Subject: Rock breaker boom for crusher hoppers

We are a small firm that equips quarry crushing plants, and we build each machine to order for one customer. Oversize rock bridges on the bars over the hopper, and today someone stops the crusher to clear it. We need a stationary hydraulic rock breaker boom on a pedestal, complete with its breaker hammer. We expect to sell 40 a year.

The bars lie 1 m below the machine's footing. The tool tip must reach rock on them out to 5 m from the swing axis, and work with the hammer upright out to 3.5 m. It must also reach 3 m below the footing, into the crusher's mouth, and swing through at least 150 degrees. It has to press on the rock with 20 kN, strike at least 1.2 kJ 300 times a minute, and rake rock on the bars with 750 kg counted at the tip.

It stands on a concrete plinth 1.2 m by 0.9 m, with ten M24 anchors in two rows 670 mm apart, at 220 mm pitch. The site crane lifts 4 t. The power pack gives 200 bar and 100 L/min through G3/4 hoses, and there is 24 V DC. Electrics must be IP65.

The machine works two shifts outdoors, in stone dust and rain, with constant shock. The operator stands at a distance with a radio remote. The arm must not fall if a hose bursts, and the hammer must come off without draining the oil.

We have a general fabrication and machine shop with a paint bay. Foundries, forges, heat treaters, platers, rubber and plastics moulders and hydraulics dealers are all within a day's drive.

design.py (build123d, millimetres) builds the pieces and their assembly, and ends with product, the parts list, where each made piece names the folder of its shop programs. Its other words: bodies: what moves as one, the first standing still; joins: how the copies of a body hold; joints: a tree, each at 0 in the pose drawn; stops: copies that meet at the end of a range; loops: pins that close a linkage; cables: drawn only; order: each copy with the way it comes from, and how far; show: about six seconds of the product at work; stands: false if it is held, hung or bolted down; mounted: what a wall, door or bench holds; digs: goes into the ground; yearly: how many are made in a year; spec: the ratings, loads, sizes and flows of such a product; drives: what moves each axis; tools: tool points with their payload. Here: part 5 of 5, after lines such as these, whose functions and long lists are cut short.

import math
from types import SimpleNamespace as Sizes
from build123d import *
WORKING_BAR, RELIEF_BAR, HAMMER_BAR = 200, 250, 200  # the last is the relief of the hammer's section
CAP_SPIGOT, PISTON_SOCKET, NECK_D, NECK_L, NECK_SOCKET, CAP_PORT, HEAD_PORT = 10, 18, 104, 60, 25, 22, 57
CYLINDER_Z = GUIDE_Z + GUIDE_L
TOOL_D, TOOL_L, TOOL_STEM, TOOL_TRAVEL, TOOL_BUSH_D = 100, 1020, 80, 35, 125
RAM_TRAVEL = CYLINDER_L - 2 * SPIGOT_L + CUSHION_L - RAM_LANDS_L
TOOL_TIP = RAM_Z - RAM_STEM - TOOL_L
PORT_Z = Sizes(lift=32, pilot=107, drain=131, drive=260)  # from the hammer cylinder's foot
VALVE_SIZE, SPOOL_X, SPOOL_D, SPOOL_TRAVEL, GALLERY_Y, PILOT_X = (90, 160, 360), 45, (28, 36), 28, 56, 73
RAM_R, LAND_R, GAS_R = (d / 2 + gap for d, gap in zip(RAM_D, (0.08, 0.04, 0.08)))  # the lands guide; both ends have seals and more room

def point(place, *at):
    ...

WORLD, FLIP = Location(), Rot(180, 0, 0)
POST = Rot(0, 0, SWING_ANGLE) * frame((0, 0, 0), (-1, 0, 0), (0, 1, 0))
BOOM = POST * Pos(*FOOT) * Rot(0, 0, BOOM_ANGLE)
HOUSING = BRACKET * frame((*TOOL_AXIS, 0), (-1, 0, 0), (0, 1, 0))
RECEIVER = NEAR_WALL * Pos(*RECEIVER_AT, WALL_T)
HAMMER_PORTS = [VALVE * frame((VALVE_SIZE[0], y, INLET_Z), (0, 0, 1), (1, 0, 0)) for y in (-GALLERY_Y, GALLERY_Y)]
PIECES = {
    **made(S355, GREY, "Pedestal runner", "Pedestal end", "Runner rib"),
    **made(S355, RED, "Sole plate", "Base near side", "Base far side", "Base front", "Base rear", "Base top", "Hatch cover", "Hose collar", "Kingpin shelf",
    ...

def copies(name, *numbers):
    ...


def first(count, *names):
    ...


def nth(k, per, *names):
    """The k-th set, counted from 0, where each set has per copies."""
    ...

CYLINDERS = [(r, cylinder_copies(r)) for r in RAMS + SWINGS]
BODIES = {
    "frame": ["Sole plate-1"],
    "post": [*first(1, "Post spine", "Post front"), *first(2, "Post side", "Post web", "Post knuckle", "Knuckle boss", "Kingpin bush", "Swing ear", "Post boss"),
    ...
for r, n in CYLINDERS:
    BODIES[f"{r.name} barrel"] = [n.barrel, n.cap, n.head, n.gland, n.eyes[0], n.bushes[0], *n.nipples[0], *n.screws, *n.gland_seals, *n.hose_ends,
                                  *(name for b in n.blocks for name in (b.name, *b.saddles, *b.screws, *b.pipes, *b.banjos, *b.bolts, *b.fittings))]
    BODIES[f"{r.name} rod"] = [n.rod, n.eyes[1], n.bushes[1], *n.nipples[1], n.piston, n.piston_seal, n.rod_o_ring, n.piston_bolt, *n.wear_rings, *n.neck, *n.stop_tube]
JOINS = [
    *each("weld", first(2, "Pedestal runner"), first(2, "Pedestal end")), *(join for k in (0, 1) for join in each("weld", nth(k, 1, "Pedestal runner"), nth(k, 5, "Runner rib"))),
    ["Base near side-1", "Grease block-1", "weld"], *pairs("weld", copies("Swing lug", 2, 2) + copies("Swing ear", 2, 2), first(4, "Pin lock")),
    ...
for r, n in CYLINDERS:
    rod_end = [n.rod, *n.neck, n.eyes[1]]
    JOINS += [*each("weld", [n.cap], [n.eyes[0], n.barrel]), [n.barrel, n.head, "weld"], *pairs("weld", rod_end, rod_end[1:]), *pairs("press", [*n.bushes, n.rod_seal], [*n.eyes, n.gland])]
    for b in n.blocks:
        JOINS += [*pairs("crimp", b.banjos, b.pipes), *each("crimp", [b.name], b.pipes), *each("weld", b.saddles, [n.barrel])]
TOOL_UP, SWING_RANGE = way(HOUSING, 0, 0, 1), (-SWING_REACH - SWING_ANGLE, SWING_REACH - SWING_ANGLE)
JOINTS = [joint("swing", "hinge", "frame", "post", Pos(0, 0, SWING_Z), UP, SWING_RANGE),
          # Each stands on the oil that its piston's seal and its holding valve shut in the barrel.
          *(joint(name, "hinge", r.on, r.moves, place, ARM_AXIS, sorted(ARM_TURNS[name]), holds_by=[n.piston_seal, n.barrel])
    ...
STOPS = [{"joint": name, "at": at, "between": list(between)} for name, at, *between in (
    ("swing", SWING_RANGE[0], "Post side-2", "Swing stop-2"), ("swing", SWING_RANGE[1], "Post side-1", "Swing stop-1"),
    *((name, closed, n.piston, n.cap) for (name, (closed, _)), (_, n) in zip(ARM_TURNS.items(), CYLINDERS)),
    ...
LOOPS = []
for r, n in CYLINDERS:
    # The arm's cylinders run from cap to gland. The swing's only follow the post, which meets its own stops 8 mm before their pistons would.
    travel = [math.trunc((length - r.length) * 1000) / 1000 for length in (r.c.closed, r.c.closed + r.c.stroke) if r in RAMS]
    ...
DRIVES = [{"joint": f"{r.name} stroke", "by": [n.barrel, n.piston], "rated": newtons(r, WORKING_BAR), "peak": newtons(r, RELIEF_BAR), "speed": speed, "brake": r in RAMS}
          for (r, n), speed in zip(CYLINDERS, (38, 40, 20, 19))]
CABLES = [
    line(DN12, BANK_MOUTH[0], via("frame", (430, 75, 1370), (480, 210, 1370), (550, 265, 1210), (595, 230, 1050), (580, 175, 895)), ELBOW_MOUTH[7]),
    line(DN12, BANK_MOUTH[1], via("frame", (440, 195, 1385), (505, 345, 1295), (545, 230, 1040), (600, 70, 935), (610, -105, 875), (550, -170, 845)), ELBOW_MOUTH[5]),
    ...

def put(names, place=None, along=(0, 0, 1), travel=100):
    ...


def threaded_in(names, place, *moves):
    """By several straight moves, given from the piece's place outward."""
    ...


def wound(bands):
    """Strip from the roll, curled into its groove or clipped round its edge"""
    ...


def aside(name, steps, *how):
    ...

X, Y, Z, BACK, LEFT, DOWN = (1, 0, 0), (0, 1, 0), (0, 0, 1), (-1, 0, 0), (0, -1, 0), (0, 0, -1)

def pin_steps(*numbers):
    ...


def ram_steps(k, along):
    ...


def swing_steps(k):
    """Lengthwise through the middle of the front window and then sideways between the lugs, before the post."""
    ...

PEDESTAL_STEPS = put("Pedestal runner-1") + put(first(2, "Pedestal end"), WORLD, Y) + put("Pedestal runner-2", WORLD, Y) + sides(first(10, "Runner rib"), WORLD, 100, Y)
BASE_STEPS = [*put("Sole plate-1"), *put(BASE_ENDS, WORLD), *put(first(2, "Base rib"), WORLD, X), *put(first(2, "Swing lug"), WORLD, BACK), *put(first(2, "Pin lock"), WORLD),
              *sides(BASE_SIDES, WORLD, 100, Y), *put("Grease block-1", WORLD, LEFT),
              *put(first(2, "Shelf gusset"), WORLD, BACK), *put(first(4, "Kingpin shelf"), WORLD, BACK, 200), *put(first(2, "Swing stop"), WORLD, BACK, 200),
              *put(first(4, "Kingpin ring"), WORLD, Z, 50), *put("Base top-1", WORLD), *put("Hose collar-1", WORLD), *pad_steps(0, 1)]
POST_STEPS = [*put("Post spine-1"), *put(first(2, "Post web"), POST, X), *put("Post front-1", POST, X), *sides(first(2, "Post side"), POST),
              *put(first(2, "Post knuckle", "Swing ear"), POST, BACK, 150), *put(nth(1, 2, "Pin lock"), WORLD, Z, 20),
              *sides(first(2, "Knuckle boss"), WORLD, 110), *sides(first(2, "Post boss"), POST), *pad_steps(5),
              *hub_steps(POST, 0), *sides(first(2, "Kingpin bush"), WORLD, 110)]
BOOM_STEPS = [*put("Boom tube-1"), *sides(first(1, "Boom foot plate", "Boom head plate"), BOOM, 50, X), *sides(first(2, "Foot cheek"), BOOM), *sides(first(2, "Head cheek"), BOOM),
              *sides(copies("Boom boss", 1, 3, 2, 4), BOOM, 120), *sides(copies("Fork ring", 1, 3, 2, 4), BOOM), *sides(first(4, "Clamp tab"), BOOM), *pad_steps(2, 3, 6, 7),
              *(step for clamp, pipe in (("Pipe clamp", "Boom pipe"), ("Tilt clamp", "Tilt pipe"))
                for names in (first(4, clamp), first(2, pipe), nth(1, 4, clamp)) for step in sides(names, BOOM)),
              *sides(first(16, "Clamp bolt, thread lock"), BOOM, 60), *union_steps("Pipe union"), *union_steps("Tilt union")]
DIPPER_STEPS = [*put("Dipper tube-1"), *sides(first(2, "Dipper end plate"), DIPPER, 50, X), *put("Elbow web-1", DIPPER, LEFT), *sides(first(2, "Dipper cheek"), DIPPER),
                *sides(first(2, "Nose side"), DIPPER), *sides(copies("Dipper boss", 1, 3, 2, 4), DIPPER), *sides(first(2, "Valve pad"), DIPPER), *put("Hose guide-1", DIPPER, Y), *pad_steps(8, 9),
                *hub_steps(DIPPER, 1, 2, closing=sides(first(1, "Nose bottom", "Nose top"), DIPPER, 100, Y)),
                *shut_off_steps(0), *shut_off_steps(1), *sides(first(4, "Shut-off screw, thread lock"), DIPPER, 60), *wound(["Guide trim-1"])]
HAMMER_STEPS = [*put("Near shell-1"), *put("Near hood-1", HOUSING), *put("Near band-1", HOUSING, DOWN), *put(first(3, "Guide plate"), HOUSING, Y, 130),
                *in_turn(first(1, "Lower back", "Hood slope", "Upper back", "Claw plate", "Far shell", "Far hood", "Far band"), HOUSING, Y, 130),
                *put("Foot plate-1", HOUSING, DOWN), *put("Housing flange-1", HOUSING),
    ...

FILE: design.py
ORDER = [*PEDESTAL_STEPS, *aside("base", BASE_STEPS, WORLD), *put(first(10, "Sole bolt"), WORLD, Z, 110),
         *(step for name in ("Sole washer", "Sole nut") for k, side in enumerate((-1, 1)) for step in threaded_in(first(10, name)[k::2], WORLD, (0, 0, -50), (0, 100 * side, 0))),
         *swing_steps(0), *swing_steps(1), *put(first(2, "Swing pin"), WORLD, Z, 130), *put(first(2, "Circlip"), WORLD, DOWN, 20), *put(copies("Fine hose elbow", 3, 4), WORLD, Z, 15),
         *put("Thrust washer-1", WORLD, BACK, 200), *aside("post", POST_STEPS, POST, X, 300), *put("Thrust washer-2", POST, Z, 350), *pin_steps(0, 1),
         *put(nth(1, 2, "Swing pin"), WORLD, Z, 130), *put(nth(1, 2, "Circlip"), WORLD, DOWN, 20), *put(copies("Grease nipple", *range(10, 16)), WORLD, Z, 15), *put(first(4, "Fine hose end"), WORLD, DOWN, 15),
         *aside("boom", BOOM_STEPS, BOOM, X, 250), *pin_steps(2), *ram_steps(0, BACK), *pin_steps(5, 6),
         *aside("dipper", DIPPER_STEPS, BOOM, X, 250), *pin_steps(3), *ram_steps(1, X), *pin_steps(7, 8),
         *aside("hammer", HAMMER_STEPS, POST, X, 500), *pin_steps(4), *ram_steps(2, X), *pin_steps(9, 10),
         *put(first(2, "Supply port"), WORLD, X, 30), *threaded_in(copies("Large hose end", 5, 6), WORLD, (-55, 0, 0), (0, 0, 250)), *put("Power socket-1", WORLD, X, 50),
         *put(first(1, "Cable gland body", "Cable gland seal", "Cable gland nut"), WORLD, Z, 15), *wound(["Edge trim-1"]), *put("Hatch cover-1", WORLD), *put(first(4, "Cover bolt"), WORLD, Z, 30),
         *put("Valve bank-1", WORLD), *put(first(4, "Bank bolt, thread lock"), WORLD, Z, 30), *put(first(10, "Small hose end") + first(4, "Large hose end"), WORLD, Z, 20),
         *put(first(1, "Radio receiver", "Receiver plug"), RECEIVER), *put(first(4, "Receiver screw"), RECEIVER, Z, 30)]

BLOWS = [{"move": {"blow": height, "spool": spool}, "seconds": 0.15} for _ in range(4) for height, spool in ((RAM_TRAVEL - 5, SPOOL_TRAVEL), (TOOL_TRAVEL + 1, 0))]

product = {
    "name": "Pedestal rock breaker boom", "yearly": 40, "pieces": PIECES, "bodies": BODIES, "joins": JOINS, "joints": JOINTS, "stops": STOPS, "loops": LOOPS, "drives": DRIVES,
    # The hammer is drawn; another 750 kg are counted at its tip, for the rock that it rakes.
    "tools": [{"on": "Tool-1", "at": point(HOUSING, 0, 0, TOOL_TIP), "payload_kg": 750}],
    "cables": CABLES, "order": ORDER,
    "show": [{"move": {"boom": -8, "dipper": 45, "tilt": -20}, "seconds": 1.2}, {"move": {"swing": -90}, "seconds": 1.6},
             {"move": {"boom": -30, "dipper": 52, "tilt": -16, "blow": TOOL_TRAVEL + 1, "tool": TOOL_TRAVEL}, "seconds": 1.2}, *BLOWS,
             {"move": {"swing": 0, "boom": 0, "dipper": 15, "tilt": 0, "tool": 0}, "seconds": 1.6}, {"move": {"dipper": 0, "blow": 0}, "seconds": 0.6}],
    # Ten M24 anchors of the site's foundation hold the runners; they are not drawn
    "stands": False, "mounted": first(2, "Pedestal runner"), "digs": ["Tool-1"],
    "spec": {"grams": 3_100_000,  # an estimate: 2,200 kg of boom, 750 of hammer, 150 of pedestal
             "volts": 24, "ip": 65,  # of the electrics
             "flows": [*({"of": "hydraulic oil", "bar": WORKING_BAR, "in": point(r.cap_port, 0, 0, -5), "out": point(r.barrel, 0, 0, CAP_SPIGOT + 5), "bore": 10} for r, _ in CYLINDERS),
                       {"of": "hydraulic oil", "bar": HAMMER_BAR, "in": point(HAMMER_PORTS[0], 0, 0, -5), "out": point(HOUSING, LAND_R + 4, 0, CYLINDER_Z + PORT_Z.lift), "bore": 14}],
             "loads": [*({"in": n.barrel, "bar": RELIEF_BAR} for _, n in CYLINDERS), {"on": "Tool-1", "newtons": 20000, "way": TOOL_UP, "at": point(HOUSING, 0, 0, TOOL_TIP)}]}}
